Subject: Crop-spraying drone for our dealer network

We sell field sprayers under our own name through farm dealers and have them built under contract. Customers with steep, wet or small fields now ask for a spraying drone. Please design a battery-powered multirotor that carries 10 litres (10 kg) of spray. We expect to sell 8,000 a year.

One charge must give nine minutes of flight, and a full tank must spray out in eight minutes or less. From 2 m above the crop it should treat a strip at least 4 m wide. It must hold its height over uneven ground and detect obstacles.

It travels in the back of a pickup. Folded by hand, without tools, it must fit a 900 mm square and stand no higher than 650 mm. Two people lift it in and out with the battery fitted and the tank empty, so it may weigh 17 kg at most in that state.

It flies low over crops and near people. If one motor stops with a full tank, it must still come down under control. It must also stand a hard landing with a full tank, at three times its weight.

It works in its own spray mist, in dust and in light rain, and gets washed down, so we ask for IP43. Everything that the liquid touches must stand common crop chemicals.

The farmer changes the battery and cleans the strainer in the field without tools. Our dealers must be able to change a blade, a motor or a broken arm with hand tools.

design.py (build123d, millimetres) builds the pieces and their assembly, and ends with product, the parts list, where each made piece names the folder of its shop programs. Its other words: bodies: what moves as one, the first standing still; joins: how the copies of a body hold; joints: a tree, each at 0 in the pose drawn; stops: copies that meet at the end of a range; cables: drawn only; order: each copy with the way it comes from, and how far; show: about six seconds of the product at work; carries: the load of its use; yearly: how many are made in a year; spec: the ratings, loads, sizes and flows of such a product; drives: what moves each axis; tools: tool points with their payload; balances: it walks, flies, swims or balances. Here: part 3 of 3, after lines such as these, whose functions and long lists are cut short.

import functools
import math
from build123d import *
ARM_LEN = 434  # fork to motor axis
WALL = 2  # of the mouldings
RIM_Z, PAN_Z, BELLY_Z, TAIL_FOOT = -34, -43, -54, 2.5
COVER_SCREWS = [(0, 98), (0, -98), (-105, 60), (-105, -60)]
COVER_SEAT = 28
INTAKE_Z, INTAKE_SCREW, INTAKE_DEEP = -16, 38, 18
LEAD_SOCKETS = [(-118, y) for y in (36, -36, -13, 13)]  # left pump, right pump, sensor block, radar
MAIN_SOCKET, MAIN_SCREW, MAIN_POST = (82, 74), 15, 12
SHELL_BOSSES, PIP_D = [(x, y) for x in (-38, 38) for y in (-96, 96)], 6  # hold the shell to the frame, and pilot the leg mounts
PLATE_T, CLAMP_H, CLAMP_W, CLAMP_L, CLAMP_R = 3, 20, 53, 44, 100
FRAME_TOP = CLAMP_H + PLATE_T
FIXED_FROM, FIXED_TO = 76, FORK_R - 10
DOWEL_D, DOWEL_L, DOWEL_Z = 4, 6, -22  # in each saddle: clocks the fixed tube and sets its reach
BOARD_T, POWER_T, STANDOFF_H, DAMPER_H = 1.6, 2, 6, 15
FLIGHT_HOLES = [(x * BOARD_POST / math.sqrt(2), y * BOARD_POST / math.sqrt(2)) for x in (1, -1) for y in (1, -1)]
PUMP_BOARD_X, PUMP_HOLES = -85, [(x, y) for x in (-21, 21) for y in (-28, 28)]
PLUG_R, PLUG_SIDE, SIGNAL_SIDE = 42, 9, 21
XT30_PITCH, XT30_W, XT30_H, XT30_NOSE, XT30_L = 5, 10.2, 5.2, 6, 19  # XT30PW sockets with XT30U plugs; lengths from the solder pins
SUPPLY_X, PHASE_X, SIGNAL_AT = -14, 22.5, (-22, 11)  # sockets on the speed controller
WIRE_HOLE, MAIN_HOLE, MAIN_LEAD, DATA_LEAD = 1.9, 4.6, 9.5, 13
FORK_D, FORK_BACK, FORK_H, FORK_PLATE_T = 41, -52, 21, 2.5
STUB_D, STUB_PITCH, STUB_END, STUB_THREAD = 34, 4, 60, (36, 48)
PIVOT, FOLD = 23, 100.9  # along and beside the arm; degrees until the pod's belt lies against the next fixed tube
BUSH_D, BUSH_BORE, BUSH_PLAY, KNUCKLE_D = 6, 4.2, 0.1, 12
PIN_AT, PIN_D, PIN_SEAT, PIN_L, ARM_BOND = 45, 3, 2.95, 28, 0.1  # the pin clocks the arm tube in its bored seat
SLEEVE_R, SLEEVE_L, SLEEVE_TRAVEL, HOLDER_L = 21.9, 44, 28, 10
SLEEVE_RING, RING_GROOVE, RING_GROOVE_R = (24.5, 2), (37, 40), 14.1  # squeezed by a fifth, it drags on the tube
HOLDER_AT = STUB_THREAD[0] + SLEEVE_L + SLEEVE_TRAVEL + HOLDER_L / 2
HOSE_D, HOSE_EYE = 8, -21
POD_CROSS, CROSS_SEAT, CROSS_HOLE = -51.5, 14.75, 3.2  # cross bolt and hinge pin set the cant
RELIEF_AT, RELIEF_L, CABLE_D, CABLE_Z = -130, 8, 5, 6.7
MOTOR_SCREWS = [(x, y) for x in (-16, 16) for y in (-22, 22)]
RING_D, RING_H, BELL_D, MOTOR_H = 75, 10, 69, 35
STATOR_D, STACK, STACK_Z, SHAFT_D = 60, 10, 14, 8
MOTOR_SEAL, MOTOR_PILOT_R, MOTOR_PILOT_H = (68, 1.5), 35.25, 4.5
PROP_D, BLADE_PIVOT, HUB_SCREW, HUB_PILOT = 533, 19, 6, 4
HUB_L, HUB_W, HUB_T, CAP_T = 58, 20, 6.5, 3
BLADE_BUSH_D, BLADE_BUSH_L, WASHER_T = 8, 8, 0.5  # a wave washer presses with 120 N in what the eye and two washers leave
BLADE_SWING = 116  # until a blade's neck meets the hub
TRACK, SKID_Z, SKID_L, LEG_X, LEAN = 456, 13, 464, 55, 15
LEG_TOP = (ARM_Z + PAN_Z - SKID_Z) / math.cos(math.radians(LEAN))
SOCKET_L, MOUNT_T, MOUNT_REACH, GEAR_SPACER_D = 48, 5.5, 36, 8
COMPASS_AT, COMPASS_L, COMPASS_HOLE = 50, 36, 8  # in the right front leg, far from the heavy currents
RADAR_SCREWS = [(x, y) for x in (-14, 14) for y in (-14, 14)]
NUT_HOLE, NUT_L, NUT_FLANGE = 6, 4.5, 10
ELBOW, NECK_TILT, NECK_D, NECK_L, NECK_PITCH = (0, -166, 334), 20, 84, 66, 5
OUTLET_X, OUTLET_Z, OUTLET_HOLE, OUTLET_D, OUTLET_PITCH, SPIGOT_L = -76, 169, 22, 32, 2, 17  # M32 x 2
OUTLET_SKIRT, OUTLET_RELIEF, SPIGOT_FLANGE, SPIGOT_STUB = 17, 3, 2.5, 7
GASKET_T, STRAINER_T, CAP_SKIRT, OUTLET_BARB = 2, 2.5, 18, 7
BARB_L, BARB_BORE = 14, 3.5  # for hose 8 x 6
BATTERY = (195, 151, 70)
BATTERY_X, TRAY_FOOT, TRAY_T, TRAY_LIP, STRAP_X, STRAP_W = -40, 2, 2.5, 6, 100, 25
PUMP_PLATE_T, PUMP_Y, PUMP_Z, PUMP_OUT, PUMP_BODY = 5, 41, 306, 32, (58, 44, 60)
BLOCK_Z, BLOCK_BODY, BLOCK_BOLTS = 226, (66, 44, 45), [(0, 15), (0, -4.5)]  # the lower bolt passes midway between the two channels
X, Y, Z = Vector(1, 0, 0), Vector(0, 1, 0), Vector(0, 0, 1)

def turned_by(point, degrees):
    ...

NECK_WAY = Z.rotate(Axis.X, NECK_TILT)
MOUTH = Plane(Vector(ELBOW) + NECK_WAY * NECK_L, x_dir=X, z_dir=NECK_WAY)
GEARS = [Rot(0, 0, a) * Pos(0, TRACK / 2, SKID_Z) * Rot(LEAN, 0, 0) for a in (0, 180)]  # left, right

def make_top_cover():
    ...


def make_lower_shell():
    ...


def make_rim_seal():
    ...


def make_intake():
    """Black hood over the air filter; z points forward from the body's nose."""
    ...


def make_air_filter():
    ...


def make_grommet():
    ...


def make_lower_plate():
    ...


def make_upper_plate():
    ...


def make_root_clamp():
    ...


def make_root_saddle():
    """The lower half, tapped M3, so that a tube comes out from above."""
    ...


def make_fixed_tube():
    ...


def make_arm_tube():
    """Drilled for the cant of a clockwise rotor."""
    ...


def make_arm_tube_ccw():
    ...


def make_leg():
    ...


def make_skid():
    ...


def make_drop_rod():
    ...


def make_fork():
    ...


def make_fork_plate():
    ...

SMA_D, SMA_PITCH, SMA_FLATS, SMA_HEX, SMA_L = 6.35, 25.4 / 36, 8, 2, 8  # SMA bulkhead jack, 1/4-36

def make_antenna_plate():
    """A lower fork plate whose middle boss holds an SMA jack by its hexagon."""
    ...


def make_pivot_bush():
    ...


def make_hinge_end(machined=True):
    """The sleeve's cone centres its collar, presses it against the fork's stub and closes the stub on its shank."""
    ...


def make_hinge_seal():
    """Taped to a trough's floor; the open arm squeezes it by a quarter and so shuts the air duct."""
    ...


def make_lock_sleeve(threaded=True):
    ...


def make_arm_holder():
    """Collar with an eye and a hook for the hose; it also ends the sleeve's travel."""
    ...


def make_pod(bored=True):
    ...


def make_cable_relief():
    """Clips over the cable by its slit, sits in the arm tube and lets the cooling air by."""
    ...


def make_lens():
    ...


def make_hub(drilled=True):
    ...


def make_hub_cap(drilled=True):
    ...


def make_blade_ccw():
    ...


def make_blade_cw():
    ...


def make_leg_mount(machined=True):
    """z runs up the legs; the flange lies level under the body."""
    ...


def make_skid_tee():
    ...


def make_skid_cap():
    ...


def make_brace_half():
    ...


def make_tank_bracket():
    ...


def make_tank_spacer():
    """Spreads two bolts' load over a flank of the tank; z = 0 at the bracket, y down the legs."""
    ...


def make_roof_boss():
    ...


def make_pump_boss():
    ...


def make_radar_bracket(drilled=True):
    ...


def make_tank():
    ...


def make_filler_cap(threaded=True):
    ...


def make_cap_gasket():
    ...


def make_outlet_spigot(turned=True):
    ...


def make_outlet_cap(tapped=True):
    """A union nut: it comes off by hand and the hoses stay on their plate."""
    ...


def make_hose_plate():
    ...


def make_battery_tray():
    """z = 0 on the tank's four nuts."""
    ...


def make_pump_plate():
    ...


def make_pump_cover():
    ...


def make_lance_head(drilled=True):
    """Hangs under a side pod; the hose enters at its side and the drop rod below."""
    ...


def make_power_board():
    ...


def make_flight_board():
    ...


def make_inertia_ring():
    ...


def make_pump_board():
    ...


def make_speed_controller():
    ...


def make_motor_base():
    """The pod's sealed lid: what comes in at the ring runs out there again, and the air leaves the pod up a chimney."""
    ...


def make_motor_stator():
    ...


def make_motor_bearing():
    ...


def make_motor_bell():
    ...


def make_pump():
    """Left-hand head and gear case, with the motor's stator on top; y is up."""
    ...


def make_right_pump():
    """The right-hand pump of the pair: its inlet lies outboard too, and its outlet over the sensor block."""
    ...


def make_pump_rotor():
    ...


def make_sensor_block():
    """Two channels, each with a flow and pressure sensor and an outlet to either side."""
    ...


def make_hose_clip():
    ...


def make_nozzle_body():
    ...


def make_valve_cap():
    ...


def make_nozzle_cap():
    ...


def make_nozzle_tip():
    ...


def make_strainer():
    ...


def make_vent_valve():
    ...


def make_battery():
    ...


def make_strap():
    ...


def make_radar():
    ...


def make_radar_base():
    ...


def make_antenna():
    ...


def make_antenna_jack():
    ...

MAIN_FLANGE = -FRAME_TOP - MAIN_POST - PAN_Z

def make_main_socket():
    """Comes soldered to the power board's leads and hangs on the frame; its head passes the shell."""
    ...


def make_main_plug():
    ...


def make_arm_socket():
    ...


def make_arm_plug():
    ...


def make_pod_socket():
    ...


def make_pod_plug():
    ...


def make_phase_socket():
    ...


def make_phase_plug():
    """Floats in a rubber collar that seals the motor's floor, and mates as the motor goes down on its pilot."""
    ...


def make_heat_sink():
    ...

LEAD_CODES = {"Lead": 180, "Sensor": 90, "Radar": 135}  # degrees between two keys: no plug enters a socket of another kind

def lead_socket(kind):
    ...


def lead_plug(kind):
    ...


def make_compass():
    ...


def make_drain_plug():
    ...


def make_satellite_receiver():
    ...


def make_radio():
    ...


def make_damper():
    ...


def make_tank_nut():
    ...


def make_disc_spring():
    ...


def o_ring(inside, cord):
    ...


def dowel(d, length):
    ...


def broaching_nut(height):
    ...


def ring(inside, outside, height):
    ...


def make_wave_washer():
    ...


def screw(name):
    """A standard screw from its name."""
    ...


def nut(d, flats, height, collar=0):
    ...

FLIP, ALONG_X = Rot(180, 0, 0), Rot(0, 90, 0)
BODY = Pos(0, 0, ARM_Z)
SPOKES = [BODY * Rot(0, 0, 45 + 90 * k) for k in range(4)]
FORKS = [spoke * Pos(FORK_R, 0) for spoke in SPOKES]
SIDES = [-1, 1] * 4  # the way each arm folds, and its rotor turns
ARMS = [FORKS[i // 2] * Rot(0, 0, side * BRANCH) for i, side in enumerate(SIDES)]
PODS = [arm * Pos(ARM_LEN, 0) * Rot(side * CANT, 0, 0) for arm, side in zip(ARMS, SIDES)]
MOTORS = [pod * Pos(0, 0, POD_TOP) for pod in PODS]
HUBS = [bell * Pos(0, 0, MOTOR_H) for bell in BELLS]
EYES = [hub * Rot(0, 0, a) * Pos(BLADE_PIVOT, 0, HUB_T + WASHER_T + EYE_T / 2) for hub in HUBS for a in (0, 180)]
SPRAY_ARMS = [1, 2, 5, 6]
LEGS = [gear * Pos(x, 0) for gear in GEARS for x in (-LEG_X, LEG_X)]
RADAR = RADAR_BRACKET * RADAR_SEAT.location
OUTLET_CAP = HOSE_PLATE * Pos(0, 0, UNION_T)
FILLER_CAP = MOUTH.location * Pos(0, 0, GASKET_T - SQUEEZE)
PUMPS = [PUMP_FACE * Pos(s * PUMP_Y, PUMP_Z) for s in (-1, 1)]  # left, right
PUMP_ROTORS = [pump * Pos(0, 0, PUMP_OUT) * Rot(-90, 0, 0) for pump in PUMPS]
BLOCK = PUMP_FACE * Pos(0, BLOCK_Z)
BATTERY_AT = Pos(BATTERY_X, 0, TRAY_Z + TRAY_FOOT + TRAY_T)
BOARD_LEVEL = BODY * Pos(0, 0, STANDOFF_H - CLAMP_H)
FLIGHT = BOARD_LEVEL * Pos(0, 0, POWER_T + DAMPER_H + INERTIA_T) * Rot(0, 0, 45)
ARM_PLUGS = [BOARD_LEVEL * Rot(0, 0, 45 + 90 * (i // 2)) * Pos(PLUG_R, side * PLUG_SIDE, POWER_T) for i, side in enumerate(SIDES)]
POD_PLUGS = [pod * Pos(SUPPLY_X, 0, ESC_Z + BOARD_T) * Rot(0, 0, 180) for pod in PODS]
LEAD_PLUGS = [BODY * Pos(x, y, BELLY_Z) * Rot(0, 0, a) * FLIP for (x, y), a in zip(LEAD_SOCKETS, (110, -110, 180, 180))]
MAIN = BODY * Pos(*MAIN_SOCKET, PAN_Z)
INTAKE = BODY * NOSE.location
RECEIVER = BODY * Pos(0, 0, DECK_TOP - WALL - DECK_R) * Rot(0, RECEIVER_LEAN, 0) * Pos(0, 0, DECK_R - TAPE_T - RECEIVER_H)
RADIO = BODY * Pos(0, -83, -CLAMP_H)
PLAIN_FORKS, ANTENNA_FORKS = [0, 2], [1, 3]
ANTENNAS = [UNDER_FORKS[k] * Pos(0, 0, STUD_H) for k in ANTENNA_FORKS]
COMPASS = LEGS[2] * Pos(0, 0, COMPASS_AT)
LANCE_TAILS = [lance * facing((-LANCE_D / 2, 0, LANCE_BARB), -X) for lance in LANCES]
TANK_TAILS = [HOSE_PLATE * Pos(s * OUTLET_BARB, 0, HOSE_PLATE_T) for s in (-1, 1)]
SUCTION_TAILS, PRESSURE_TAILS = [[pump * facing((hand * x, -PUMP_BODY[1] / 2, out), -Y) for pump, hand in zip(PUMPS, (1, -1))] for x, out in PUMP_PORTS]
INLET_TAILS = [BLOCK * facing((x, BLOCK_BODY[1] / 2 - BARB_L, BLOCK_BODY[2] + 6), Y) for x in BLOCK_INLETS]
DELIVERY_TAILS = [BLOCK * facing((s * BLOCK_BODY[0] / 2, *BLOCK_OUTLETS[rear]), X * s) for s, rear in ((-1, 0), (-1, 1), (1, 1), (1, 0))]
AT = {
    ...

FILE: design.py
    "Board screw": [FLIGHT * Pos(x, y, BOARD_T) for x, y in FLIGHT_HOLES] + [BOARD_LEVEL * Pos(PUMP_BOARD_X + x, y, BOARD_T) for x, y in PUMP_HOLES],
    "Shell screw": [BODY * Pos(x, y, COVER_SEAT) for x, y in COVER_SCREWS],
    "Pan screw": [BODY * Pos(x, y, -CLAMP_H) for x, y in SHELL_BOSSES],
    "Socket screw": [MAIN * Pos(0, s * MAIN_SCREW, MAIN_FLANGE - 3) * FLIP for s in (-1, 1)],
    "Intake bolt": [INTAKE * Pos(s * INTAKE_SCREW, 0, INTAKE_DEEP) for s in (-1, 1)],
    "Shell nut": [INTAKE * Pos(s * INTAKE_SCREW, 0, -WALL) * FLIP for s in (-1, 1)],
    "Socket nut": [BODY * Pos(x, y, BELLY_Z + WALL) * Rot(0, 0, 30) for x, y in LEAD_SOCKETS],
}

SCREWS = {  # those in tapped metal go in with thread locker; their nuts have a nylon insert
    "Frame bolt": "ISO4762 M3x30", "Clamp screw": "ISO4762 M3x25", "Saddle screw": "ISO4762 M3x8", "Cross bolt": "ISO7380 M3x35", "Controller screw": "TAPPING 2.9x9.5",
    "Fork bolt": "ISO4762 M4x55", "Pod bolt": "ISO4762 M3x16", "Small screw": "TAPPING 2.9x6.5", "Motor screw": "ISO4762 M3x8",
    "Hub screw": "ISO4762 M3x22", "Blade screw": "ISO7380 M4x16", "Lance screw": "TAPPING 2.9x13", "Gear screw": "ISO4762 M4x30", "Tee bolt": "ISO4762 M3x30",
    "Brace bolt": "ISO4762 M3x20", "Radar bolt": "ISO7380 M3x25", "Radar screw": "ISO4762 M3x8", "Tank bolt": "ISO4762 M4x25", "Tray screw": "ISO10642 M4x10",
    "Plate screw": "ISO4762 M4x10", "Pump bolt": "ISO4762 M4x65", "Block bolt": "ISO4762 M4x50", "Ear screw": "ISO7380 M4x6", "Board screw": "ISO4762 M3x8",
    "Shell screw": "ISO4762 M3x10", "Intake bolt": "ISO7380 M3x25", "Collar screw": "TAPPING 2.9x6.5", "Pan screw": "TAPPING 2.9x13", "Socket screw": "ISO4762 M3x8",
}

if __name__ == "__main__":
    def copies(name, piece=None):
        piece = screw(SCREWS[name]) if piece is None else piece
        return [place * piece for place in AT[name]]

    lock_nut_m3 = nut(3, 5.5, 2.4, 1.6)
    assembly = Compound(children=[
        *copies("Lower plate", make_lower_plate()),  # Lower plate
        *copies("Upper plate", make_upper_plate()),  # Upper plate
        *copies("Root clamp", make_root_clamp()),  # Root clamp
        *copies("Root saddle", make_root_saddle()),  # Root saddle
        *copies("Top cover", make_top_cover()),  # Top cover
        *copies("Lower shell", make_lower_shell()),  # Lower shell
        *copies("Rim seal", make_rim_seal()),  # Rim seal
        *copies("Intake", make_intake()),  # Intake
        *copies("Air filter", make_air_filter()),  # Air filter
        *copies("Grommet", make_grommet()),  # Grommet
        *copies("Fixed tube", make_fixed_tube()),  # Fixed tube
        *copies("Fork", make_fork()),  # Fork
        *copies("Fork plate", make_fork_plate()),  # Fork plate
        *copies("Antenna plate", make_antenna_plate()),  # Antenna plate
        *copies("Pivot bush", make_pivot_bush()),  # Pivot bush
        *copies("Hinge end", make_hinge_end()),  # Hinge end
        *copies("Hinge seal", make_hinge_seal()),  # Hinge seal
        *copies("Arm tube", make_arm_tube()),  # Arm tube
        *copies("Arm tube CCW", make_arm_tube_ccw()),  # Arm tube CCW
        *copies("Cable relief", make_cable_relief()),  # Cable relief
        *copies("Lock sleeve", make_lock_sleeve()),  # Lock sleeve
        *copies("Arm holder", make_arm_holder()),  # Arm holder
        *copies("Pod", make_pod()),  # Pod
        *copies("Lens", make_lens()),  # Lens
        *copies("Speed controller", make_speed_controller()),  # Speed controller
        *copies("Hub", make_hub()),  # Hub
        *copies("Hub cap", make_hub_cap()),  # Hub cap
        *copies("Blade CW", make_blade_cw()),  # Blade CW
        *copies("Blade CCW", make_blade_ccw()),  # Blade CCW
        *copies("Leg mount", make_leg_mount()),  # Leg mount
        *copies("Leg", make_leg()),  # Leg
        *copies("Skid tee", make_skid_tee()),  # Skid tee
        *copies("Skid", make_skid()),  # Skid
        *copies("Skid cap", make_skid_cap()),  # Skid cap
        *copies("Brace half", make_brace_half()),  # Brace half
        *copies("Tank bracket", make_tank_bracket()),  # Tank bracket
        *copies("Tank spacer", make_tank_spacer()),  # Tank spacer
        *copies("Roof boss", make_roof_boss()),  # Roof boss
        *copies("Pump boss", make_pump_boss()),  # Pump boss
        *copies("Radar bracket", make_radar_bracket()),  # Radar bracket
        *copies("Tank", make_tank()),  # Tank
        *copies("Filler cap", make_filler_cap()),  # Filler cap
        *copies("Cap gasket", make_cap_gasket()),  # Cap gasket
        *copies("Outlet spigot", make_outlet_spigot()),  # Outlet spigot
        *copies("Outlet cap", make_outlet_cap()),  # Outlet cap
        *copies("Hose plate", make_hose_plate()),  # Hose plate
        *copies("Battery tray", make_battery_tray()),  # Battery tray

        *copies("Pump plate", make_pump_plate()),  # Pump plate
        *copies("Pump cover", make_pump_cover()),  # Pump cover
        *copies("Lance head", make_lance_head()),  # Lance head
        *copies("Drop rod", make_drop_rod()),  # Drop rod
        *copies("Power board", make_power_board()),  # Power board
        *copies("Flight board", make_flight_board()),  # Flight board
        *copies("Inertia ring", make_inertia_ring()),  # Inertia ring
        *copies("Pump board", make_pump_board()),  # Pump board
        *copies("Motor base", make_motor_base()),  # Motor base
        *copies("Motor stator", make_motor_stator()),  # Motor stator
        *copies("Motor bearing", make_motor_bearing()),  # Motor bearing
        *copies("Motor bell", make_motor_bell()),  # Motor bell
        *copies("Phase plug", make_phase_plug()),  # Phase plug
        *copies("Phase socket", make_phase_socket()),  # Phase socket
        *copies("Motor seal", o_ring(*MOTOR_SEAL)),  # Motor seal
        *copies("Heat sink", make_heat_sink()),  # Heat sink
        *copies("Drain plug", make_drain_plug()),  # Drain plug
        *copies("Pump", make_pump()),  # Pump
        *copies("Right pump", make_right_pump()),  # Right pump
        *copies("Pump rotor", make_pump_rotor()),  # Pump rotor
        *copies("Sensor block", make_sensor_block()),  # Sensor block
        *copies("Hose clip", make_hose_clip()),  # Hose clip
        *copies("Nozzle body", make_nozzle_body()),  # Nozzle body
        *copies("Valve cap", make_valve_cap()),  # Valve cap
        *copies("Nozzle cap", make_nozzle_cap()),  # Nozzle cap
        *copies("Nozzle tip", make_nozzle_tip()),  # Nozzle tip
        *copies("Strainer", make_strainer()),  # Strainer
        *copies("Vent valve", make_vent_valve()),  # Vent valve
        *copies("Battery", make_battery()),  # Battery
        *copies("Strap", make_strap()),  # Strap
        *copies("Radar", make_radar()),  # Radar
        *copies("Radar base", make_radar_base()),  # Radar base
        *copies("Antenna", make_antenna()),  # Antenna
        *copies("Antenna jack", make_antenna_jack()),  # Antenna jack
        *copies("Jack nut", nut(SMA_D, SMA_FLATS, SMA_HEX)),  # Jack nut
        *copies("Main socket", make_main_socket()),  # Main socket
        *copies("Main plug", make_main_plug()),  # Main plug
        *copies("Arm socket", make_arm_socket()),  # Arm socket
        *copies("Arm plug", make_arm_plug()),  # Arm plug
        *copies("Pod socket", make_pod_socket()),  # Pod socket
        *copies("Pod plug", make_pod_plug()),  # Pod plug
        *copies("Lead socket", lead_socket("Lead")),  # Lead socket
        *copies("Lead plug", lead_plug("Lead")),  # Lead plug
        *copies("Sensor socket", lead_socket("Sensor")),  # Sensor socket
        *copies("Sensor plug", lead_plug("Sensor")),  # Sensor plug
        *copies("Radar socket", lead_socket("Radar")),  # Radar socket
        *copies("Radar plug", lead_plug("Radar")),  # Radar plug
        *copies("Compass", make_compass()),  # Compass
        *copies("Satellite receiver", make_satellite_receiver()),  # Satellite receiver
        *copies("Radio", make_radio()),  # Radio
        *copies("Damper", make_damper()),  # Damper
        *copies("Tank nut", make_tank_nut()),  # Tank nut
        *copies("Cover nut", broaching_nut(1.5)),  # Cover nut
        *copies("Standoff", broaching_nut(STANDOFF_H)),  # Standoff
        *copies("Socket post", broaching_nut(MAIN_POST)),  # Socket post
        *copies("Root dowel", dowel(DOWEL_D, DOWEL_L)),  # Root dowel
        *copies("Hinge pin", dowel(PIN_D, PIN_L)),  # Hinge pin
        *copies("Disc spring", make_disc_spring()),  # Disc spring
        *copies("Sleeve ring", o_ring(*SLEEVE_RING)),  # Sleeve ring
        *copies("Gear spacer", ring(4.2, GEAR_SPACER_D, -FRAME_TOP - PAN_Z)),  # Gear spacer
        *copies("Blade bush", ring(BUSH_BORE, BLADE_BUSH_D, BLADE_BUSH_L)),  # Blade bush
        *copies("Wave washer", make_wave_washer()),  # Wave washer
        *copies("Blade washer", ring(BLADE_BUSH_D + 0.4, 18, WASHER_T)),  # Blade washer
        *copies("Frame bolt"),  # Frame bolt
        *copies("Clamp screw"),  # Clamp screw
        *copies("Saddle screw"),  # Saddle screw
        *copies("Fork bolt"),  # Fork bolt
        *copies("Fork nut", nut(4, 7, 3.2, 1.8)),  # Fork nut
        *copies("Pod bolt"),  # Pod bolt
        *copies("Pod nut", lock_nut_m3),  # Pod nut
        *copies("Cross bolt"),  # Cross bolt
        *copies("Cross nut", lock_nut_m3),  # Cross nut
        *copies("Controller screw"),  # Controller screw
        *copies("Small screw"),  # Small screw
        *copies("Collar screw"),  # Collar screw
        *copies("Motor screw"),  # Motor screw
        *copies("Hub screw"),  # Hub screw
        *copies("Blade screw"),  # Blade screw
        *copies("Lance screw"),  # Lance screw
        *copies("Gear screw"),  # Gear screw
        *copies("Tee bolt"),  # Tee bolt
        *copies("Brace bolt"),  # Brace bolt
        *copies("Radar bolt"),  # Radar bolt
        *copies("Gear nut", lock_nut_m3),  # Gear nut
        *copies("Radar screw"),  # Radar screw
        *copies("Tank bolt"),  # Tank bolt
        *copies("Tray screw"),  # Tray screw
        *copies("Plate screw"),  # Plate screw
        *copies("Pump bolt"),  # Pump bolt
        *copies("Block bolt"),  # Block bolt
        *copies("Ear screw"),  # Ear screw
        *copies("Board screw"),  # Board screw
        *copies("Shell screw"),  # Shell screw
        *copies("Pan screw"),  # Pan screw
        *copies("Socket screw"),  # Socket screw
        *copies("Intake bolt"),  # Intake bolt
        *copies("Shell nut", lock_nut_m3),  # Shell nut
        *copies("Socket nut", nut(10, 16, 5)),  # Socket nut
    ])


# ---------------------------------------------------------------- the product
def one(name, k=0):
    return f"{name}-{k + 1}"


def some(name, k, each=1):
    """The copies that belong to the k-th arm, fork or gear."""
    return [one(name, k * each + j) for j in range(each)]


def every(name):
    return some(name, 0, len(AT[name]))


def place_of(copy):
    name, _, number = copy.rpartition("-")
    return AT[name][int(number) - 1]


def point(place, *at):
    return [round(v, 3) for v in (place * Pos(*at)).position]


def heading(place, way=Z):
    return [round(v, 6) for v in ((place * Pos(*way)).position - place.position).normalized()]


def put(names, way=Z, travel=70):
    """A step: the copies come from `way`, in the first one's own coordinates."""
    names = [names] if isinstance(names, str) else names
    return {"put": names, "from": heading(place_of(names[0]), way), "travel": travel}


def singly(names, way=Z, travel=70):
    return [put(name, way, travel) for name in names]


def built_aside(name, steps, way, travel):
    return [{"group": name, "steps": steps}, {"put": ["@" + name], "from": list(way), "travel": travel}]


def blades_of(i):
    return some("Blade CCW" if SIDES[i] > 0 else "Blade CW", i // 2, 2)


def nozzle_of(n):
    return [one(name, n) for name in ("Nozzle body", "Valve cap", "Nozzle cap", "Nozzle tip")]


def tube_of(i):
    return one("Arm tube CCW" if SIDES[i] > 0 else "Arm tube", i // 2)


def arm_steps(i):
    """The cable comes with its plugs on; the pod goes over them empty, and is wired from above before the motor shuts it."""
    along, up, washers = Vector(heading(ARMS[i], X)), heading(PODS[i]), some("Blade washer", i, 4)
    controller = [put(one("Speed controller", i)), put([one("Pod socket", i), one("Phase socket", i)]), put(one("Heat sink", i)), put(one("Pod plug", i), X)]
    motor = [put([one("Motor base", i), one("Motor stator", i), *some("Motor bearing", i, 2), one("Motor bell", i), one("Phase plug", i)]), {"put": [one("Motor seal", i)], "in_place": "opened"}]
    return [
        {"group": f"sleeve {i + 1}", "steps": [put(one("Lock sleeve", i)), put(one("Sleeve ring", i))]},
        {"put": [f"@sleeve {i + 1}"], "path": [list(along * SLEEVE_TRAVEL), list(along * ARM_LEN)], "lead": STUB_PITCH, "at": point(ARMS[i])},
        put(one("Arm holder", i), Z * SIDES[i], ARM_LEN), put(one("Cable relief", i), Z, 120),
        put(one("Pod", i), X), put(one("Lens", i), X), put(one("Drain plug", i), -Z),
        put(one("Cross bolt", i)), put(one("Cross nut", i)), put(some("Pod bolt", i, 2)), put(some("Pod nut", i, 2)), put(one("Collar screw", i)),
        *built_aside(f"controller {i + 1}", controller, up, 70), put(some("Controller screw", i, 2)),
        *built_aside(f"motor {i + 1}", motor, up, 70), put(some("Motor screw", i, 4)),
        put(one("Hub", i)), put(some("Blade bush", i, 2)), put(washers[::2]), put(blades_of(i)), put(washers[1::2]), put(some("Wave washer", i, 2)),
        put(one("Hub cap", i)), put(some("Hub screw", i, 2)), put(some("Blade screw", i, 2))]


def fork_steps(k):
    n = k // 2
    if k in ANTENNA_FORKS:
        under = built_aside(f"antenna plate {n + 1}", [put(one("Antenna plate", n)), put(one("Antenna jack", n), -Z), put(one("Jack nut", n))], -Z, 70)
    else:
        under = [put(one("Fork plate", 4 + n)), put(one("Small screw", 12 + n))]
    tubes = [step for i in (2 * k, 2 * k + 1) for step in built_aside(f"tube {i + 1}", singly([one("Hinge end", i), tube_of(i), one("Hinge pin", i)]), heading(ARMS[i], X), 70)]
    return [put(one("Fork", k)), put(one("Fixed tube", k), -Z), put(one("Grommet", k), -Z, 100), *singly(some("Hinge seal", k, 2)), *tubes,
            put(some("Pivot bush", k, 4), -Z), *singly(some("Disc spring", k, 4)), put(one("Fork plate", k)), *under,
            put(some("Fork bolt", k, 4)), put(some("Fork nut", k, 4)), put(some("Small screw", k, 3)), *arm_steps(2 * k), *arm_steps(2 * k + 1)]


def gear_steps(g):
    steps = [put(one("Leg mount", g)), put(some("Leg", g, 2), -Z), *[put("Compass-1", -Z, 100)] * g, put(some("Skid tee", g, 2), -Z), put(some("Tee bolt", g, 2)), put(some("Gear nut", 6 + g, 2)),
             put(one("Skid", g), Z, SKID_L), *singly(some("Skid cap", g, 2)), *singly(some("Tank bracket", g, 2) + some("Brace half", g, 2)),
             put(some("Brace bolt", g, 2) + some("Brace bolt", 2 + g, 2)), put(some("Gear nut", g, 2) + some("Gear nut", 2 + g, 2))]
    if g == 0:
        steps += [*singly(some("Brace half", 1, 4)), put("Radar bracket-1"), put(every("Radar bolt")), put(some("Gear nut", 2, 4)), put(["Radar base-1", "Radar-1"]), put(every("Radar screw"))]
    return steps


TANK_FEET = {**{one("Tank spacer", n): some("Tank nut", n, 2) for n in range(2)}, **{boss: [one("Tank nut", 4 + n)] for n, boss in enumerate(every("Roof boss") + every("Pump boss"))}}
TANK_STEPS = [
    put("Tank-1"), *[step for foot, nuts in TANK_FEET.items() for step in built_aside(foot.lower(), [put(foot), put(nuts, -Z, 25)], heading(place_of(foot)), 25)],
    put("Outlet spigot-1"), put("Strainer-1"), put("Hose plate-1"), put("Outlet cap-1"), put(some("Hose clip", 2, 2), Z, 20),
    put("Pump plate-1"), put(every("Plate screw")), put(["Pump-1", "Pump rotor-1"]), put(["Right pump-1", "Pump rotor-2"]), put(every("Pump bolt"), Z, 80),
    put(every("Hose clip")[6:10], Z, 20), put("Sensor block-1"), put(every("Block bolt")), *singly(every("Hose clip")[10:], Z, 14),
    put("Pump cover-1", Z, 90), put(every("Ear screw"), Z, 90), put("Battery tray-1"), put(every("Tray screw"))]
SHELL_STEPS = [put("Lower shell-1"), put(every("Gear spacer")), put(every("Drain plug")[-1], -Z), put([copy for kind in LEAD_CODES for copy in every(f"{kind} socket")]), put(every("Socket nut")), put("Rim seal-1")]
COVER_STEPS = [put("Top cover-1"), put("Air filter-1"), put("Intake-1"), put(every("Intake bolt")), put(every("Shell nut"), Z, 20), put("Satellite receiver-1", -Z)]
ORDER = [
    put("Lower plate-1"), put(every("Standoff")), put(every("Socket post")), put(every("Root saddle"), -Z), put(every("Saddle screw")), put(every("Root dowel")),
    *[step for k in range(4) for step in built_aside(f"fork {k + 1}", fork_steps(k), Z, 120)],
    put(every("Root clamp")), put(every("Clamp screw")),
    *built_aside("power board", [put("Power board-1"), put(every("Arm socket"))], Z, 70), put(every("Damper")), *singly(every("Arm plug"), X, 10),
    put("Main socket-1", -Z), put(every("Socket screw")), put("Inertia ring-1"), put(["Flight board-1", "Pump board-1", "Radio-1"]), put(every("Board screw")),
    *built_aside("upper plate", [put("Upper plate-1"), put(every("Cover nut"))], Z, 70), put(every("Frame bolt")),
    *built_aside("lower shell", SHELL_STEPS, -Z, 70), put(every("Pan screw")),
    *built_aside("left gear", gear_steps(0), -Z, 40), put(some("Gear screw", 0, 4)),
    *built_aside("tank", TANK_STEPS, -Y, 300), put(some("Tank bolt", 0, 2), Z, 50),
    {"group": "right gear", "steps": gear_steps(1)}, {"put": ["@right gear"], "path": [list(Vector(heading(GEARS[1])) * -3), [0, -200, 0]]},
    put(some("Gear screw", 1, 4)), put(some("Tank bolt", 1, 2), Z, 50),
    *built_aside("cover", COVER_STEPS, Z, 110), put(every("Shell screw")),
    *[step for n in range(4) for step in (put(one("Lance head", n), -Z), put(some("Lance screw", n, 3)), put(one("Hose clip", n), Z, 30), put(one("Drop rod", n), -Z), put(nozzle_of(n), -Z))],
    put(every("Antenna")), put([copy for kind in LEAD_CODES for copy in every(f"{kind} plug")], Z, 20),
    {"put": ["Battery-1"], "path": [[0, 0, TRAY_LIP + 1], [BATTERY[0] + 40, 0, 0]]}, {"put": ["Strap-1"], "in_place": "tied"}, put("Main plug-1", X, 30),
    {"group": "filler cap", "steps": [put("Filler cap-1"), put("Cap gasket-1", -Z), put("Vent valve-1")]},
    {"put": ["@filler cap"], "path": [list(NECK_WAY * (CAP_SKIRT + 2)), list(NECK_WAY * 20)], "lead": NECK_PITCH, "at": point(FILLER_CAP)}]

BODIES, JOINTS, STOPS, DRIVES = {"frame": ["Lower plate-1"]}, [], [], []
JOINS = [
    *[[copy, "Lower plate-1", "press"] for copy in every("Standoff") + every("Socket post")], *[[copy, "Upper plate-1", "press"] for copy in every("Cover nut")],
    *[[copy, "Power board-1", "solder"] for copy in every("Arm socket")],
    *[[foot, "Tank-1", "weld"] for foot in TANK_FEET], *[[copy, foot, "press"] for foot, nuts in TANK_FEET.items() for copy in nuts],
    *[[copy, "Lower shell-1", "press"] for copy in every("Gear spacer") + every("Drain plug")[-1:]], ["Compass-1", "Leg-3", "glue"],
    ["Satellite receiver-1", "Top cover-1", "glue"], ["Radio-1", "Lower plate-1", "glue"], ["Air filter-1", "Top cover-1", "glue"], ["Rim seal-1", "Lower shell-1", "glue"],  # adhesive tape
    ["Outlet spigot-1", "Tank-1", "weld"], ["Vent valve-1", "Filler cap-1", "snap"], ["Cap gasket-1", "Filler cap-1", "snap"],
    ["Strap-1", "Battery-1", "tie"], ["Strap-1", "Battery tray-1", "tie"]]  # hook and loop
for k in range(4):
    JOINS += [[one("Grommet", k), one("Fixed tube", k), "press"], [one("Root dowel", k), one("Root saddle", k), "press"]] + [[one(a, k), one(b, j), "glue"] for a, b, j in (
        ("Fork", "Fixed tube", k), ("Leg", "Leg mount", k // 2), ("Skid tee", "Skid", k // 2), ("Skid cap", "Skid", k // 2), ("Drop rod", "Lance head", k), ("Nozzle body", "Drop rod", k))]
    JOINS += [[one(half, k), one("Fixed tube", k), "clamp"] for half in ("Root clamp", "Root saddle")]
SLEEVE_TURN = 360 * SLEEVE_TRAVEL / STUB_PITCH
for i, side in enumerate(SIDES):
    arm, sleeve, rotor = (f"{name} {i + 1}" for name in ("arm", "sleeve", "rotor"))
    BODIES[arm] = [tube_of(i)] + [copy for name, each in (
        ("Hinge end", 1), ("Hinge pin", 1), ("Arm holder", 1), ("Pod", 1), ("Lens", 1), ("Drain plug", 1), ("Collar screw", 1), ("Motor base", 1), ("Motor stator", 1), ("Motor seal", 1),
        ("Speed controller", 1), ("Heat sink", 1), ("Pod socket", 1), ("Pod plug", 1), ("Phase socket", 1), ("Phase plug", 1),
        ("Motor bearing", 2), ("Pod bolt", 2), ("Pod nut", 2), ("Cross bolt", 1), ("Cross nut", 1), ("Cable relief", 1), ("Controller screw", 2), ("Motor screw", 4)) for copy in some(name, i, each)]
    if i in SPRAY_ARMS:
        n = SPRAY_ARMS.index(i)
        BODIES[arm] += [one("Lance head", n), one("Drop rod", n), one("Hose clip", n), *some("Lance screw", n, 3), *nozzle_of(n)]
    BODIES[sleeve] = [one("Lock sleeve", i), one("Sleeve ring", i)]
    BODIES[rotor] = [copy for name, each in (
        ("Motor bell", 1), ("Hub", 1), ("Hub cap", 1), ("Hub screw", 2), ("Blade screw", 2), ("Blade bush", 2), ("Wave washer", 2), ("Blade washer", 4)) for copy in some(name, i, each)]
    JOINS += [[one(name, i), tube_of(i), how] for name, how in (("Hinge end", "glue"), ("Arm holder", "glue"), ("Pod", "clamp"), ("Cable relief", "press"))]
    JOINS += [[one("Hinge seal", i), one("Fork", i // 2), "glue"]] + [[one(a, i), one(b, i), how] for a, b, how in (
        ("Hinge pin", "Hinge end", "press"), ("Lens", "Pod", "glue"), ("Drain plug", "Pod", "press"),
        ("Pod socket", "Speed controller", "solder"), ("Phase socket", "Speed controller", "solder"), ("Heat sink", "Speed controller", "glue"))]
    JOINTS += [  # the sleeve locks an arm open; the disc springs keep it wherever it is folded to
        {"name": arm, "type": "hinge", "on": "frame", "moves": arm, "at": point(ARMS[i], PIVOT, side * PIVOT), "axis": [0, 0, side], "range": [0, FOLD],
         "after": {sleeve: SLEEVE_TURN}, "holds_by": [one("Disc spring", 2 * i), one("Hinge end", i)]},
        {"name": sleeve, "type": "screw", "on": arm, "moves": sleeve, "at": point(ARMS[i], STUB_END, 0), "axis": heading(ARMS[i], X), "pitch": STUB_PITCH, "range": [0, SLEEVE_TURN], "comes_out": True,
         "holds_by": [one("Sleeve ring", i), tube_of(i)]},
        {"name": rotor, "type": "hinge", "on": arm, "moves": rotor, "at": point(MOTORS[i], 0, 0, STACK_Z), "axis": heading(MOTORS[i], Z * side)}]
    STOPS += [{"joint": arm, "at": 0, "between": [one("Hinge end", i), one("Fork", i // 2)]}, {"joint": arm, "at": FOLD, "between": [one("Pod", i), one("Fixed tube", (i // 2 + side) % 4)]}]
    DRIVES += [{"joint": rotor, "by": [one("Motor stator", i), one("Motor bell", i)], "rated": 0.9, "peak": 1.3, "speed": 5000 * 6, "brake": False}]
    for j, copy in enumerate(blades_of(i)):
        name = f"blade {i + 1}{'ab'[j]}"
        BODIES[name] = [copy]
        JOINTS += [{"name": name, "type": "hinge", "on": rotor, "moves": name, "at": point(EYES[2 * i + j]), "axis": heading(MOTORS[i]), "range": [-BLADE_SWING, BLADE_SWING], "holds_by": [one("Blade washer", 4 * i + 2 * j + 1), copy]}]
for n, case in enumerate(("Pump-1", "Right pump-1")):
    name = f"pump {n + 1}"
    BODIES[name] = [one("Pump rotor", n)]
    JOINTS += [{"name": name, "type": "hinge", "on": "frame", "moves": name, "at": point(PUMP_ROTORS[n]), "axis": [0, 0, 1]}]
    DRIVES += [{"joint": name, "by": [case, one("Pump rotor", n)], "rated": 0.1, "peak": 0.2, "speed": 3000 * 6, "brake": False}]
BODIES["filler cap"] = ["Filler cap-1", "Cap gasket-1", "Vent valve-1"]
JOINTS += [{"name": "filler cap", "type": "screw", "on": "frame", "moves": "filler cap", "at": point(FILLER_CAP), "axis": heading(FILLER_CAP), "pitch": NECK_PITCH, "range": [0, 360 * CAP_SKIRT / NECK_PITCH], "comes_out": True}]
BODIES["outlet cap"] = ["Outlet cap-1"]
JOINTS += [{"name": "outlet cap", "type": "screw", "on": "frame", "moves": "outlet cap", "at": point(OUTLET_CAP), "axis": heading(OUTLET_CAP), "pitch": OUTLET_PITCH, "range": [0, 360 * 6], "comes_out": True}]


def via(place, at, way=None, body="frame"):
    return [body, point(place, *at)] + ([heading(place, way)] if way else [])


def cable(d, *through, finish="black rubber"):
    return {"d": d, "finish": finish, "through": list(through)}


WORLD = Pos()
CABLES = [cable(11, via(BATTERY_AT, (BATTERY[0] + 28, 58, 22), X), via(WORLD, (220, 66, 421), (0, 0.25, 1)), via(WORLD, (180, 74, 454), -X), via(MAIN, (32, 0, -10), -X))]
for side, finish in ((-1, "red rubber"), (1, "black rubber")):  # main leads to the power board's underside
    CABLES += [cable(5.5, via(MAIN, (-5.8, 6 * side, MAIN_FLANGE + 3.2), (-1, -0.6, 0)), via(SPOKES[0], (76, 6 * side, -33), -X), via(SPOKES[0], (22, 8 * side, -35), -X),
                     via(SPOKES[0], (0, MAIN_LEAD * side, STANDOFF_H - CLAMP_H), Z), finish=finish)]
CABLES += [cable(2, via(MAIN, (-5.8, 0, MAIN_FLANGE + 3.2), (-1, -0.6, 0)), via(SPOKES[0], (76, 0, -33), -X), via(SPOKES[0], (30, 0, -32), -X),
                 via(SPOKES[0], (DATA_LEAD, 0, STANDOFF_H - CLAMP_H), Z))]  # the battery's gauge
for i, side in enumerate(SIDES):  # power and signal to each pod; phase leads
    arm, spoke, fork = f"arm {i + 1}", SPOKES[i // 2], FORKS[i // 2]
    slack = [via(spoke, (FIXED_FROM + 10 + 18 * k, *turned_by((13, 0), 45 * side - 90 + (720 + 45 * side) * k / 12))) for k in range(1, 13)]  # two loose turns give the 41 that folding draws
    spare = [via(PODS[i], (RELIEF_AT + 5 + 8 * k, *turned_by((0, CABLE_Z), 45 * k)), None, arm) for k in range(1, 8)]  # one more lets the pod's plug be drawn
    CABLES += [
        cable(CABLE_D, via(ARM_PLUGS[i], (XT30_L, 0, XT30_H / 2), X), via(spoke, (FIXED_FROM + 2, 8 * side, -8), X), *slack, via(fork, (-42, 10 * side, 0), X), via(fork, (-2, 8 * side, 0), X),
              via(ARMS[i], (PIVOT, -2 * side, 0), (1, -0.3 * side, 0)), via(ARMS[i], (PIN_AT, -6 * side, 0), X, arm), *[via(PODS[i], (x, 0, CABLE_Z), X, arm) for x in (RELIEF_AT - RELIEF_L, RELIEF_AT)],
              *spare, via(PODS[i], (POD_CROSS - 3, 0, CABLE_Z), X, arm), via(POD_PLUGS[i], (XT30_L, 0, XT30_H / 2), -X, arm)),
        cable(1.5, via(ARM_PLUGS[i], (XT30_L, 3 * side, XT30_H), (-1, side, 1)), via(spoke, (51, 20 * side, 0), -X), via(spoke, (PLUG_R + 2, SIGNAL_SIDE * side, -5), -Z)),  # its signal wires, to plugs of their own
        cable(1.5, via(POD_PLUGS[i], (XT30_L - 1, -XT30_W / 2, XT30_H / 2), (-0.5, -1, 0.5), arm), via(PODS[i], (-27, 10, 12), (1, 0.3, 0.4), arm), via(PODS[i], (*SIGNAL_AT, 11), (1, 0, -0.7), arm)),
        cable(4, via(MOTORS[i], (PHASE_X, 0, 5), Z, arm), via(MOTORS[i], (PHASE_X, 0, STACK_Z - 2.5), Z, arm))]


def onto(tail, body="frame"):
    """A hose's end, pushed over its tail."""
    return [via(tail, (0, 0, z), -Z, body) for z in (BARB_L, 1)]


def off(tail):
    return [via(tail, (0, 0, z), Z) for z in (1, BARB_L)]


for n, i in enumerate(SPRAY_ARMS):  # delivery hoses: white to the front pair, black to the rear
    arm, s, front = f"arm {i + 1}", 1 if n < 2 else -1, n in (0, 3)
    loop = [(-135, 150, 250), (-100, 172, 360), (-20, 142, 446), (70, 142, 462), (170, 205, 468)] if front else [(-132, 135, 275), (-100, 152, 370), (-115, 160, 445), (-175, 210, 470)]
    CABLES += [cable(
        HOSE_D, *off(DELIVERY_TAILS[n]), *[via(WORLD, (x, s * y, z)) for x, y, z in loop], via(ARMS[i], (PIVOT, SIDES[i] * PIVOT, -39)),
        *[via(ARMS[i], (HOLDER_AT + x, 0, HOSE_EYE), X, arm) for x in (-HOLDER_L, HOLDER_L)], *onto(LANCE_TAILS[n], arm), finish="white plastic" if front else "black rubber")]
for n, s in enumerate((-1, 1)):  # suction hose, pressure hose and motor lead of each pump
    CABLES += [
        cable(HOSE_D, *off(TANK_TAILS[n]), via(WORLD, (-176, -s * 44, 190)), *onto(SUCTION_TAILS[n])),
        cable(HOSE_D, *off(PRESSURE_TAILS[n]), *onto(INLET_TAILS[n])),
        cable(4, via(LEAD_PLUGS[n], (18, 0, 11), X), via(WORLD, (-124, -s * 84, 408), -Z), via(WORLD, (-123, -s * 36, 380)), via(WORLD, (-148, -s * 9, 362), (-0.4, 0, -1)), via(PUMPS[n], (-s * 26, PUMP_BODY[1] / 2, 8), -Y)),
        cable(3, via(LEAD_PLUGS[n], (0, 0, -9), -Z), via(BODY, (-120, -s * 33, -18), Z), via(BOARD_LEVEL, (PUMP_BOARD_X - 21, -s * 16, BOARD_T + 7), (1, s * 0.6, -0.4)))]
for k in ANTENNA_FORKS:  # the jacks' coaxial leads, with MMCX plugs at the radio
    near = [(-30, -52, -3), (-60, -10, -2), (-54, 34, 4)] if k == 1 else [(16, -54, -4), (36, -46, 5)]
    CABLES += [cable(1.2, via(RADIO, (8 * (k - 2), 23, 11), (0, 1, 0.3)), *[via(BODY, at) for at in near], via(SPOKES[k], (FIXED_FROM + 6, 4, 7), X), via(FORKS[k], (-50, 5, 7), X),
                     via(FORKS[k], (-16, 4.5, 7), X), via(FORKS[k], (0, 0, -12), -Z), via(ANTENNAS[k // 2], (0, 0, -11), Z))]
CABLES += [
    cable(3, via(LEAD_PLUGS[2], (18, 0, 11), X), via(WORLD, (-158, -6, 410), -Z), via(WORLD, (-154, 0, 358), -Z), via(BLOCK, (0, BLOCK_BODY[1] / 2, 10), -Y)),  # flow and pressure sensors
    cable(4, via(LEAD_PLUGS[3], (18, 0, 11), X), via(WORLD, (-156, 50, 425)), via(WORLD, (-100, 135, 345)), via(WORLD, (-40, 190, 280)), via(RADAR, (0, 46, 11), -Y)),  # radar
    cable(2.5, via(LEAD_PLUGS[2], (0, 0, -9), -Z), via(BODY, (-118, -13, -8), Z), via(BODY, (-95, -13, 14), X), via(BODY, (-32, -9, 14), X)),  # sensors to the flight board
    cable(2.5, via(LEAD_PLUGS[3], (0, 0, -9), -Z), via(BODY, (-118, 13, -12), Z), via(BODY, (-95, 8, 7), (1, -0.4, 0)), via(BODY, (-52, -9, -3), (1, 0, -0.2)), via(BODY, (-32, -9, -5), X)),  # radar to the power board
    cable(3, via(BOARD_LEVEL, (-34, 6, POWER_T + 8)), via(BOARD_LEVEL, (PUMP_BOARD_X + 21, 11, BOARD_T + 8))),  # supply and bus of the pump board
    cable(3, *[via(BOARD_LEVEL, (30, y, z), way) for y, z, way in ((0, 9, -Y), (-42, 12, -Y), (-52, 21, Z), (-42, 30, Y), (-1, 29, Y))]),  # supply, bus and throttles of the flight board, in a soft loop
    cable(2.5, via(RECEIVER, (-14, -16, 0), -Z), via(BODY, (83, -18, -10), X), via(BODY, (99, 0, -12), Y), via(BODY, (80, 18, -14), -X),
          via(BODY, (57, 9, 2), (-0.5, 0, 1)), via(BODY, (34, 9, 14), -X)),  # satellite receiver, in a loop that lets the cover be lifted to draw the plug
    cable(2.5, via(RADIO, (-9, 14, 14), Z), via(BODY, (-9, -34, 14), Y)),
    cable(2, via(COMPASS, (0, 0, COMPASS_L), Z), *[via(LEGS[2], (0, 0, LEG_TOP + z), Z) for z in (0, 28)], via(BODY, (40, -88, 8)), via(BODY, (20, -60, 13)), via(BODY, (6, -30, 12), Y))]

NYLON, CARBON = "PA6-GF30", "phenolic laminate"
CARBON_STOCK = "carbon fibre epoxy laminate, 70 GPa and 500 MPa or more"
BLACK, WHITE, RED = "#1e1f22 plastic", "white plastic", "#d8401e plastic"
MOTOR = "brushless outrunner motor 6010, 130 KV, 44.4 V 770 W, shaft 8, with fan and MR30 plug"
PUMP = "diaphragm pump pair, left-hand and right-hand, inlets outboard, each with brushless motor 44.4 V 30 W, 3 bar, 1.2 l/min, with 4 bar bypass relief valve, FKM seals"
NOZZLE = "spray nozzle 110-01 flat fan, with diaphragm check valve and quick cap"
RADAR_UNIT, MAIN_PAIR = "terrain and obstacle radar 24 GHz, 12 V 12 W", "anti-spark connector pair, XT90 size with two signal pins, 60 V 90 A, 150 A peak"
ARM_PAIR, POD_PAIR = "connector pair XT30PW-F and XT30U-M, 60 V 30 A peak", "connector pair XT30PW-M and XT30U-F, 60 V 30 A peak"
LEAD_PAIRS = {kind: f"sealed circular connector pair M10, {pins} pins, coding {code}, 60 V {amps} A" for kind, pins, code, amps in zip(LEAD_CODES, (3, 6, 4), "ABC", (5, 2, 3))}


def thread(male, d, pitch, start, end):
    return {"male": male, "d": d, "pitch": pitch, "from": list(start), "to": list(end)}


def made(material, finish, *names):
    return {name: {"folder": name.lower().replace(" ", "_"), "material": material, "finish": finish} for name in names}


def bought(name, material, finish, grams, *threads):
    return {"bought": name, "material": material, "finish": finish, "grams": grams, **({"threads": list(threads)} if threads else {})}


PIECES = {
    **made(CARBON, "#26282b plastic", "Lower plate", "Upper plate", "Fixed tube", "Arm tube", "Arm tube CCW", "Leg", "Skid", "Drop rod"),
    **made(NYLON, BLACK, "Fork", "Fork plate", "Antenna plate", "Hinge end", "Lock sleeve", "Arm holder", "Pod", "Skid tee", "Brace half", "Tank bracket", "Radar bracket", "Battery tray", "Lance head"),
    **made(NYLON, "#34363b plastic", "Blade CW", "Blade CCW"),
    **made("PC-ABS", WHITE, "Top cover", "Lower shell"), **made("PC-ABS", BLACK, "Intake", "Pump cover"), **made("PC", "clear", "Lens"),
    **made("HDPE", "#f1ead8 plastic", "Tank", "Outlet spigot", "Tank spacer", "Roof boss", "Pump boss"), **made("PP", BLACK, "Filler cap"), **made("PP-GF30", BLACK, "Outlet cap", "Hose plate"),
    **made("rubber EPDM", "black rubber", "Grommet", "Skid cap", "Cable relief"), **made("rubber FKM", "black rubber", "Cap gasket"), **made("foam", "black rubber", "Air filter", "Hinge seal"), **made("foam", WHITE, "Rim seal"),
    **made("aluminium A380", "black paint", "Hub", "Hub cap", "Leg mount"), **made("aluminium 6063-T6", "aluminium", "Root clamp", "Root saddle"),
    **made("aluminium 5052-H32", "black anodised", "Pump plate"), **made("stainless steel 303", "stainless steel", "Pivot bush"), **made("steel DC01", "zinc steel", "Inertia ring"),
    **made("FR4", "green plastic", "Speed controller", "Power board", "Flight board", "Pump board"),
    "Motor base": bought(MOTOR, "aluminium", "#c8202a paint", 45, *[thread(False, 3, 0.5, (x, y, 0), (x, y, 7)) for x, y in MOTOR_SCREWS]),
    "Motor stator": bought(MOTOR, "copper on silicon steel", "copper", 125),
    "Motor bearing": bought(MOTOR, "steel", "steel", 7),
    "Motor bell": bought(MOTOR, "aluminium and steel", "black anodised", 92, *[thread(False, 3, 0.5, (0, y, MOTOR_H), (0, y, MOTOR_H - 6.2)) for y in (-HUB_SCREW, HUB_SCREW)]),
    "Phase plug": bought(MOTOR, "brass in PA6", "#e8b820 plastic", 2),
    "Phase socket": bought("connector MR30 upright board socket, 60 V 30 A peak", "brass in PA6", "#e8b820 plastic", 2),
    "Heat sink": bought("finned heat sink 16 x 22 x 7 with insulating thermal adhesive", "aluminium", "black anodised", 3),
    "Drain plug": bought("porous drain plug 3, wicking sintered polyethylene", "HDPE", BLACK, 0.1),
    "Motor seal": {"bought": "ORING {}x{}".format(*MOTOR_SEAL), "material": "rubber EPDM"}, "Sleeve ring": {"bought": "ORING {}x{}".format(*SLEEVE_RING), "material": "rubber EPDM"},
    "Root dowel": {"bought": f"ISO2338 {DOWEL_D}x{DOWEL_L}", "finish": "stainless steel"}, "Hinge pin": {"bought": f"ISO2338 {PIN_D}x{PIN_L}", "finish": "stainless steel"},
    "Disc spring": bought("disc spring DIN 2093 A, 12.5 x 6.2 x 0.7, free height 1.0, 660 N", "stainless spring steel 301", "stainless steel", 0.5),
    "Pump": bought(PUMP, "PP", BLACK, 210), "Right pump": bought(PUMP, "PP", BLACK, 210), "Pump rotor": bought(PUMP, "aluminium and stainless steel", "black anodised", 60),
    "Sensor block": bought("two-channel flow and pressure sensor 5 V, 0.3 to 6 l/min", "PP", BLACK, 110),
    "Hose clip": bought("stepless ear hose clip 7 to 8.7, 5 wide", "stainless steel 304", "stainless steel", 0.7),
    "Nozzle body": bought(NOZZLE, "PA6", BLACK, 16), "Valve cap": bought(NOZZLE, "PA6", RED, 6), "Nozzle cap": bought(NOZZLE, "PA6", RED, 8), "Nozzle tip": bought(NOZZLE, "acetal (POM)", "#e8741e plastic", 3),
    "Strainer": bought("strainer washer 32, 50 mesh stainless in FKM", "rubber FKM", "black rubber", 3),
    "Vent valve": bought("umbrella vent valve 18", "rubber FKM", "black rubber", 1),
    "Battery": bought("lithium polymer battery 12S 44.4 V 12 Ah in a hard case, with protection board, thermistor and CAN fuel gauge", "PC", "#2c2d33 plastic", 4000),
    "Strap": {**bought("hook-and-loop battery strap 25 x 550", "fabric", "black rubber", 15), "flexible": True},
    "Radar": bought(RADAR_UNIT, "PC", "#8c8c88 plastic", 290),
    "Radar base": bought(RADAR_UNIT, "aluminium", "black anodised", 110, *[thread(False, 3, 0.5, (x, y, 0), (x, y, 7)) for x, y in RADAR_SCREWS]),
    "Antenna": bought("rod antenna 2.4 GHz with SMA plug", "ABS", BLACK, 12, thread(False, SMA_D, SMA_PITCH, (0, 0, 3), (0, 0, SMA_L))),
    "Antenna jack": bought("SMA bulkhead jack on a coaxial lead with MMCX plug", "brass", "brass", 4, thread(True, SMA_D, SMA_PITCH, (0, 0, SMA_L), (0, 0, -FORK_PLATE_T))),
    "Jack nut": bought("SMA panel nut 1/4-36", "brass", "brass", 0.4, thread(False, SMA_D, SMA_PITCH, (0, 0, 0), (0, 0, SMA_HEX))),
    "Main socket": bought(MAIN_PAIR, "PA6", BLACK, 16), "Main plug": bought(MAIN_PAIR, "PA6", "#e8b820 plastic", 12),
    "Arm socket": bought(ARM_PAIR, "brass in PA6", "#e8b820 plastic", 2), "Arm plug": bought(ARM_PAIR, "brass in PA6", "#e8b820 plastic", 2),
    "Pod socket": bought(POD_PAIR, "brass in PA6", "#e8b820 plastic", 2), "Pod plug": bought(POD_PAIR, "brass in PA6", "#e8b820 plastic", 2),
    **{f"{kind} socket": bought(pair, "brass", BLACK, 6, thread(True, 10, 0.75, (0, 0, 0), (0, 0, -9))) for kind, pair in LEAD_PAIRS.items()},
    **{f"{kind} plug": bought(pair, "PA6", BLACK, 7) for kind, pair in LEAD_PAIRS.items()},
    "Satellite receiver": bought("GNSS receiver module 5 V 0.5 W", "ABS", BLACK, 35),
    "Compass": bought("potted three-axis compass module 3.3 V, I2C, lead with JST GH plug", "ABS", BLACK, 8),
    "Radio": bought("control link radio module 2.4 GHz, 12 V 3 W", "aluminium", "aluminium", 45),
    "Damper": bought("silicone gel bobbin mount 7 x 15, 1 N/mm, M3 stud and tapped hole", "steel", "black rubber", 2, thread(True, 3, 0.5, (0, 0, 0), (0, 0, -6)), thread(False, 3, 0.5, (0, 0, DAMPER_H), (0, 0, DAMPER_H - 5.5))),
    "Tank nut": bought("flanged knurled heat-set insert M4 x 5.5", "stainless steel 316", "stainless steel", 1.1, thread(False, 4, 0.7, (0, 0, 0), (0, 0, -NUT_L - 1))),
    "Blade washer": bought("ptfe washer M8, 8.4 x 18 x 0.5", "PTFE", WHITE, 0.2),
    "Wave washer": bought("wave spring washer 8.4 x 15 x 0.3, free length 1.6, 200 N/mm", "stainless steel", "stainless steel", 0.3),
    "Blade bush": bought("spacer sleeve M4 x 8, plain, outside 8", "stainless steel 303", "stainless steel", 2.3),
    "Gear spacer": bought("aluminium round spacer M4 x 20, unthreaded, knurled outside 8", "aluminium", "aluminium", 2),
    "Cover nut": bought("broaching nut M3, knurled shank, for laminates", "stainless steel", "stainless steel", 0.3, thread(False, 3, 0.5, (0, 0, -1.5), (0, 0, 1.5))),
    "Standoff": bought("broaching standoff M3 x 6, knurled shank, for laminates", "stainless steel", "stainless steel", 0.9, thread(False, 3, 0.5, (0, 0, STANDOFF_H), (0, 0, -1.5))),
    "Socket post": bought("broaching standoff M3 x 12, knurled shank, for laminates", "stainless steel", "stainless steel", 1.7, thread(False, 3, 0.5, (0, 0, MAIN_POST), (0, 0, -1.5))),
    "Socket nut": {"bought": "ISO4035 M10x0.75"},

    **{name: {"bought": kind, "finish": "stainless steel"} for name, kind in {**SCREWS, "Fork nut": "ISO10511 M4", **dict.fromkeys(("Cross nut", "Pod nut", "Gear nut", "Shell nut"), "ISO10511 M3")}.items()},
}
PIECES["Outlet spigot"]["threads"] = [thread(True, OUTLET_D, OUTLET_PITCH, (0, 0, SPIGOT_L), (0, 0, SPIGOT_FLANGE + OUTLET_RELIEF))]
PIECES["Outlet cap"]["threads"] = [thread(False, OUTLET_D, OUTLET_PITCH, (0, 0, -OUTLET_SKIRT), (0, 0, -OUTLET_RELIEF))]

FLOWS = [{"of": "water", "bar": 0.02, "in": point(MOUTH.location, 0, 0, -10), "out": point(TANK_TAILS[0], 0, 0, BARB_L - 1), "bore": 3},  # tank to suction hose
         *[{"of": "water", "bar": 3, "in": point(inlet, 0, 0, BARB_L - 1), "out": point(outlet, 0, 0, BARB_L - 1), "bore": 3} for inlet, outlet in zip(SUCTION_TAILS, PRESSURE_TAILS)],  # through each pump
         {"of": "water", "bar": 3, "in": point(LANCE_TAILS[0], 0, 0, BARB_L / 2), "out": point(AT["Nozzle tip"][0], 0, 0, -16), "bore": 0.8}]  # delivery hose to tip
LOADS = [{"on": "Hub-1", "newtons": 50, "way": heading(HUBS[0]), "at": point(HUBS[0], 0, 0, HUB_T)}, {"in": "Lance head-1", "bar": 3}]  # peak thrust; pump pressure
ROTORS = [f"rotor {i + 1}" for i in range(8)]
UNLOCKED = {**{f"sleeve {i + 1}": SLEEVE_TURN for i in range(8)}, **{f"blade {i + 1}{b}": a for i in range(8) for b, a in (("a", 88), ("b", -88))}}
INNER, OUTER = {f"arm {i}": FOLD - 0.3 for i in (2, 4, 6, 8)}, {f"arm {i}": 86 for i in (1, 3, 5, 7)}  # two arms fold to each side of the square

product = {
    "name": "Crop-spraying octocopter, 10 litres",
    "yearly": 8000,
    "pieces": PIECES,
    "bodies": BODIES,
    "joins": JOINS,
    "joints": JOINTS,
    "stops": STOPS,
    "drives": DRIVES,
    "balances": True,
    "tools": [{"on": "Tank-1", "at": [15, 0, 280], "payload_kg": 10}],
    "carries": [{"on": ["Tank-1"], "newtons": 100}],
    # 44.4 V: battery, 86 A hovering and 145 A peak, through the anti-spark plug and two 8 AWG leads to the power board. Pulling the plug cuts every drive; there is no stop button.
    #   The pack's gauge sends current, charge, cell voltages and temperature over CAN, on the plug's signal pins; a divider on the power board gives the flight board the rail's voltage too.
    #   Rotor motors 1 to 8, 18 A peak each: a 30 A fuse, the arm's cable (2 x 16 AWG, a throttle wire of its own and a CAN pair), the speed controller in the pod (25 A; its shunt trips at 28 A,
    #     its thermistor derates it) and the motor's MR30 plug. CAN, at 250 kbit/s, carries telemetry and a second throttle. Four lamps shine through the lens.
    #   Pumps 1 and 2, 0.7 A each: the pump board's two sensorless drivers, which trip at 2 A, behind a 3 A fuse, through the three-pin lead sockets.
    # 12 V 2 A: fused converter on the power board, for the radar (1 A, behind its own fuse, through the four-pin radar socket) and, through a diode, the flight board and radio (0.4 A).
    # 12 V 0.5 A: a second fused converter and diode, which keep the flight board and radio running if the first fails.
    # 5 V 0.3 A and 3.3 V 0.2 A: converter and regulator on the flight board, for the satellite receiver, the flow and pressure sensors (six-pin sensor socket), compass, inertial sensor and barometer.
    "cables": CABLES,
    "order": ORDER,
    "show": [
        {"move": {**dict.fromkeys(ROTORS, 2160), "pump 1": 1440, "pump 2": 1440}, "seconds": 3, "steady": True},
        {"move": {**UNLOCKED, **{rotor: 2160 - 19 * side for rotor, side in zip(ROTORS, SIDES)}}, "seconds": 0.8}, {"move": INNER, "seconds": 0.7}, {"move": OUTER, "seconds": 0.7},
        *[{"move": dict.fromkeys(joints, 0), "seconds": 0.5} for joints in (OUTER, INNER, UNLOCKED)]],
    "spec": {"grams": 13800, "size": [None, None, 578], "volts": 44.4, "watts": 3500, "ip": 43, "run_hours": 0.15, "flows": FLOWS, "loads": LOADS},  # 9.8 kg dry and a 4 kg battery; the tank is empty
}
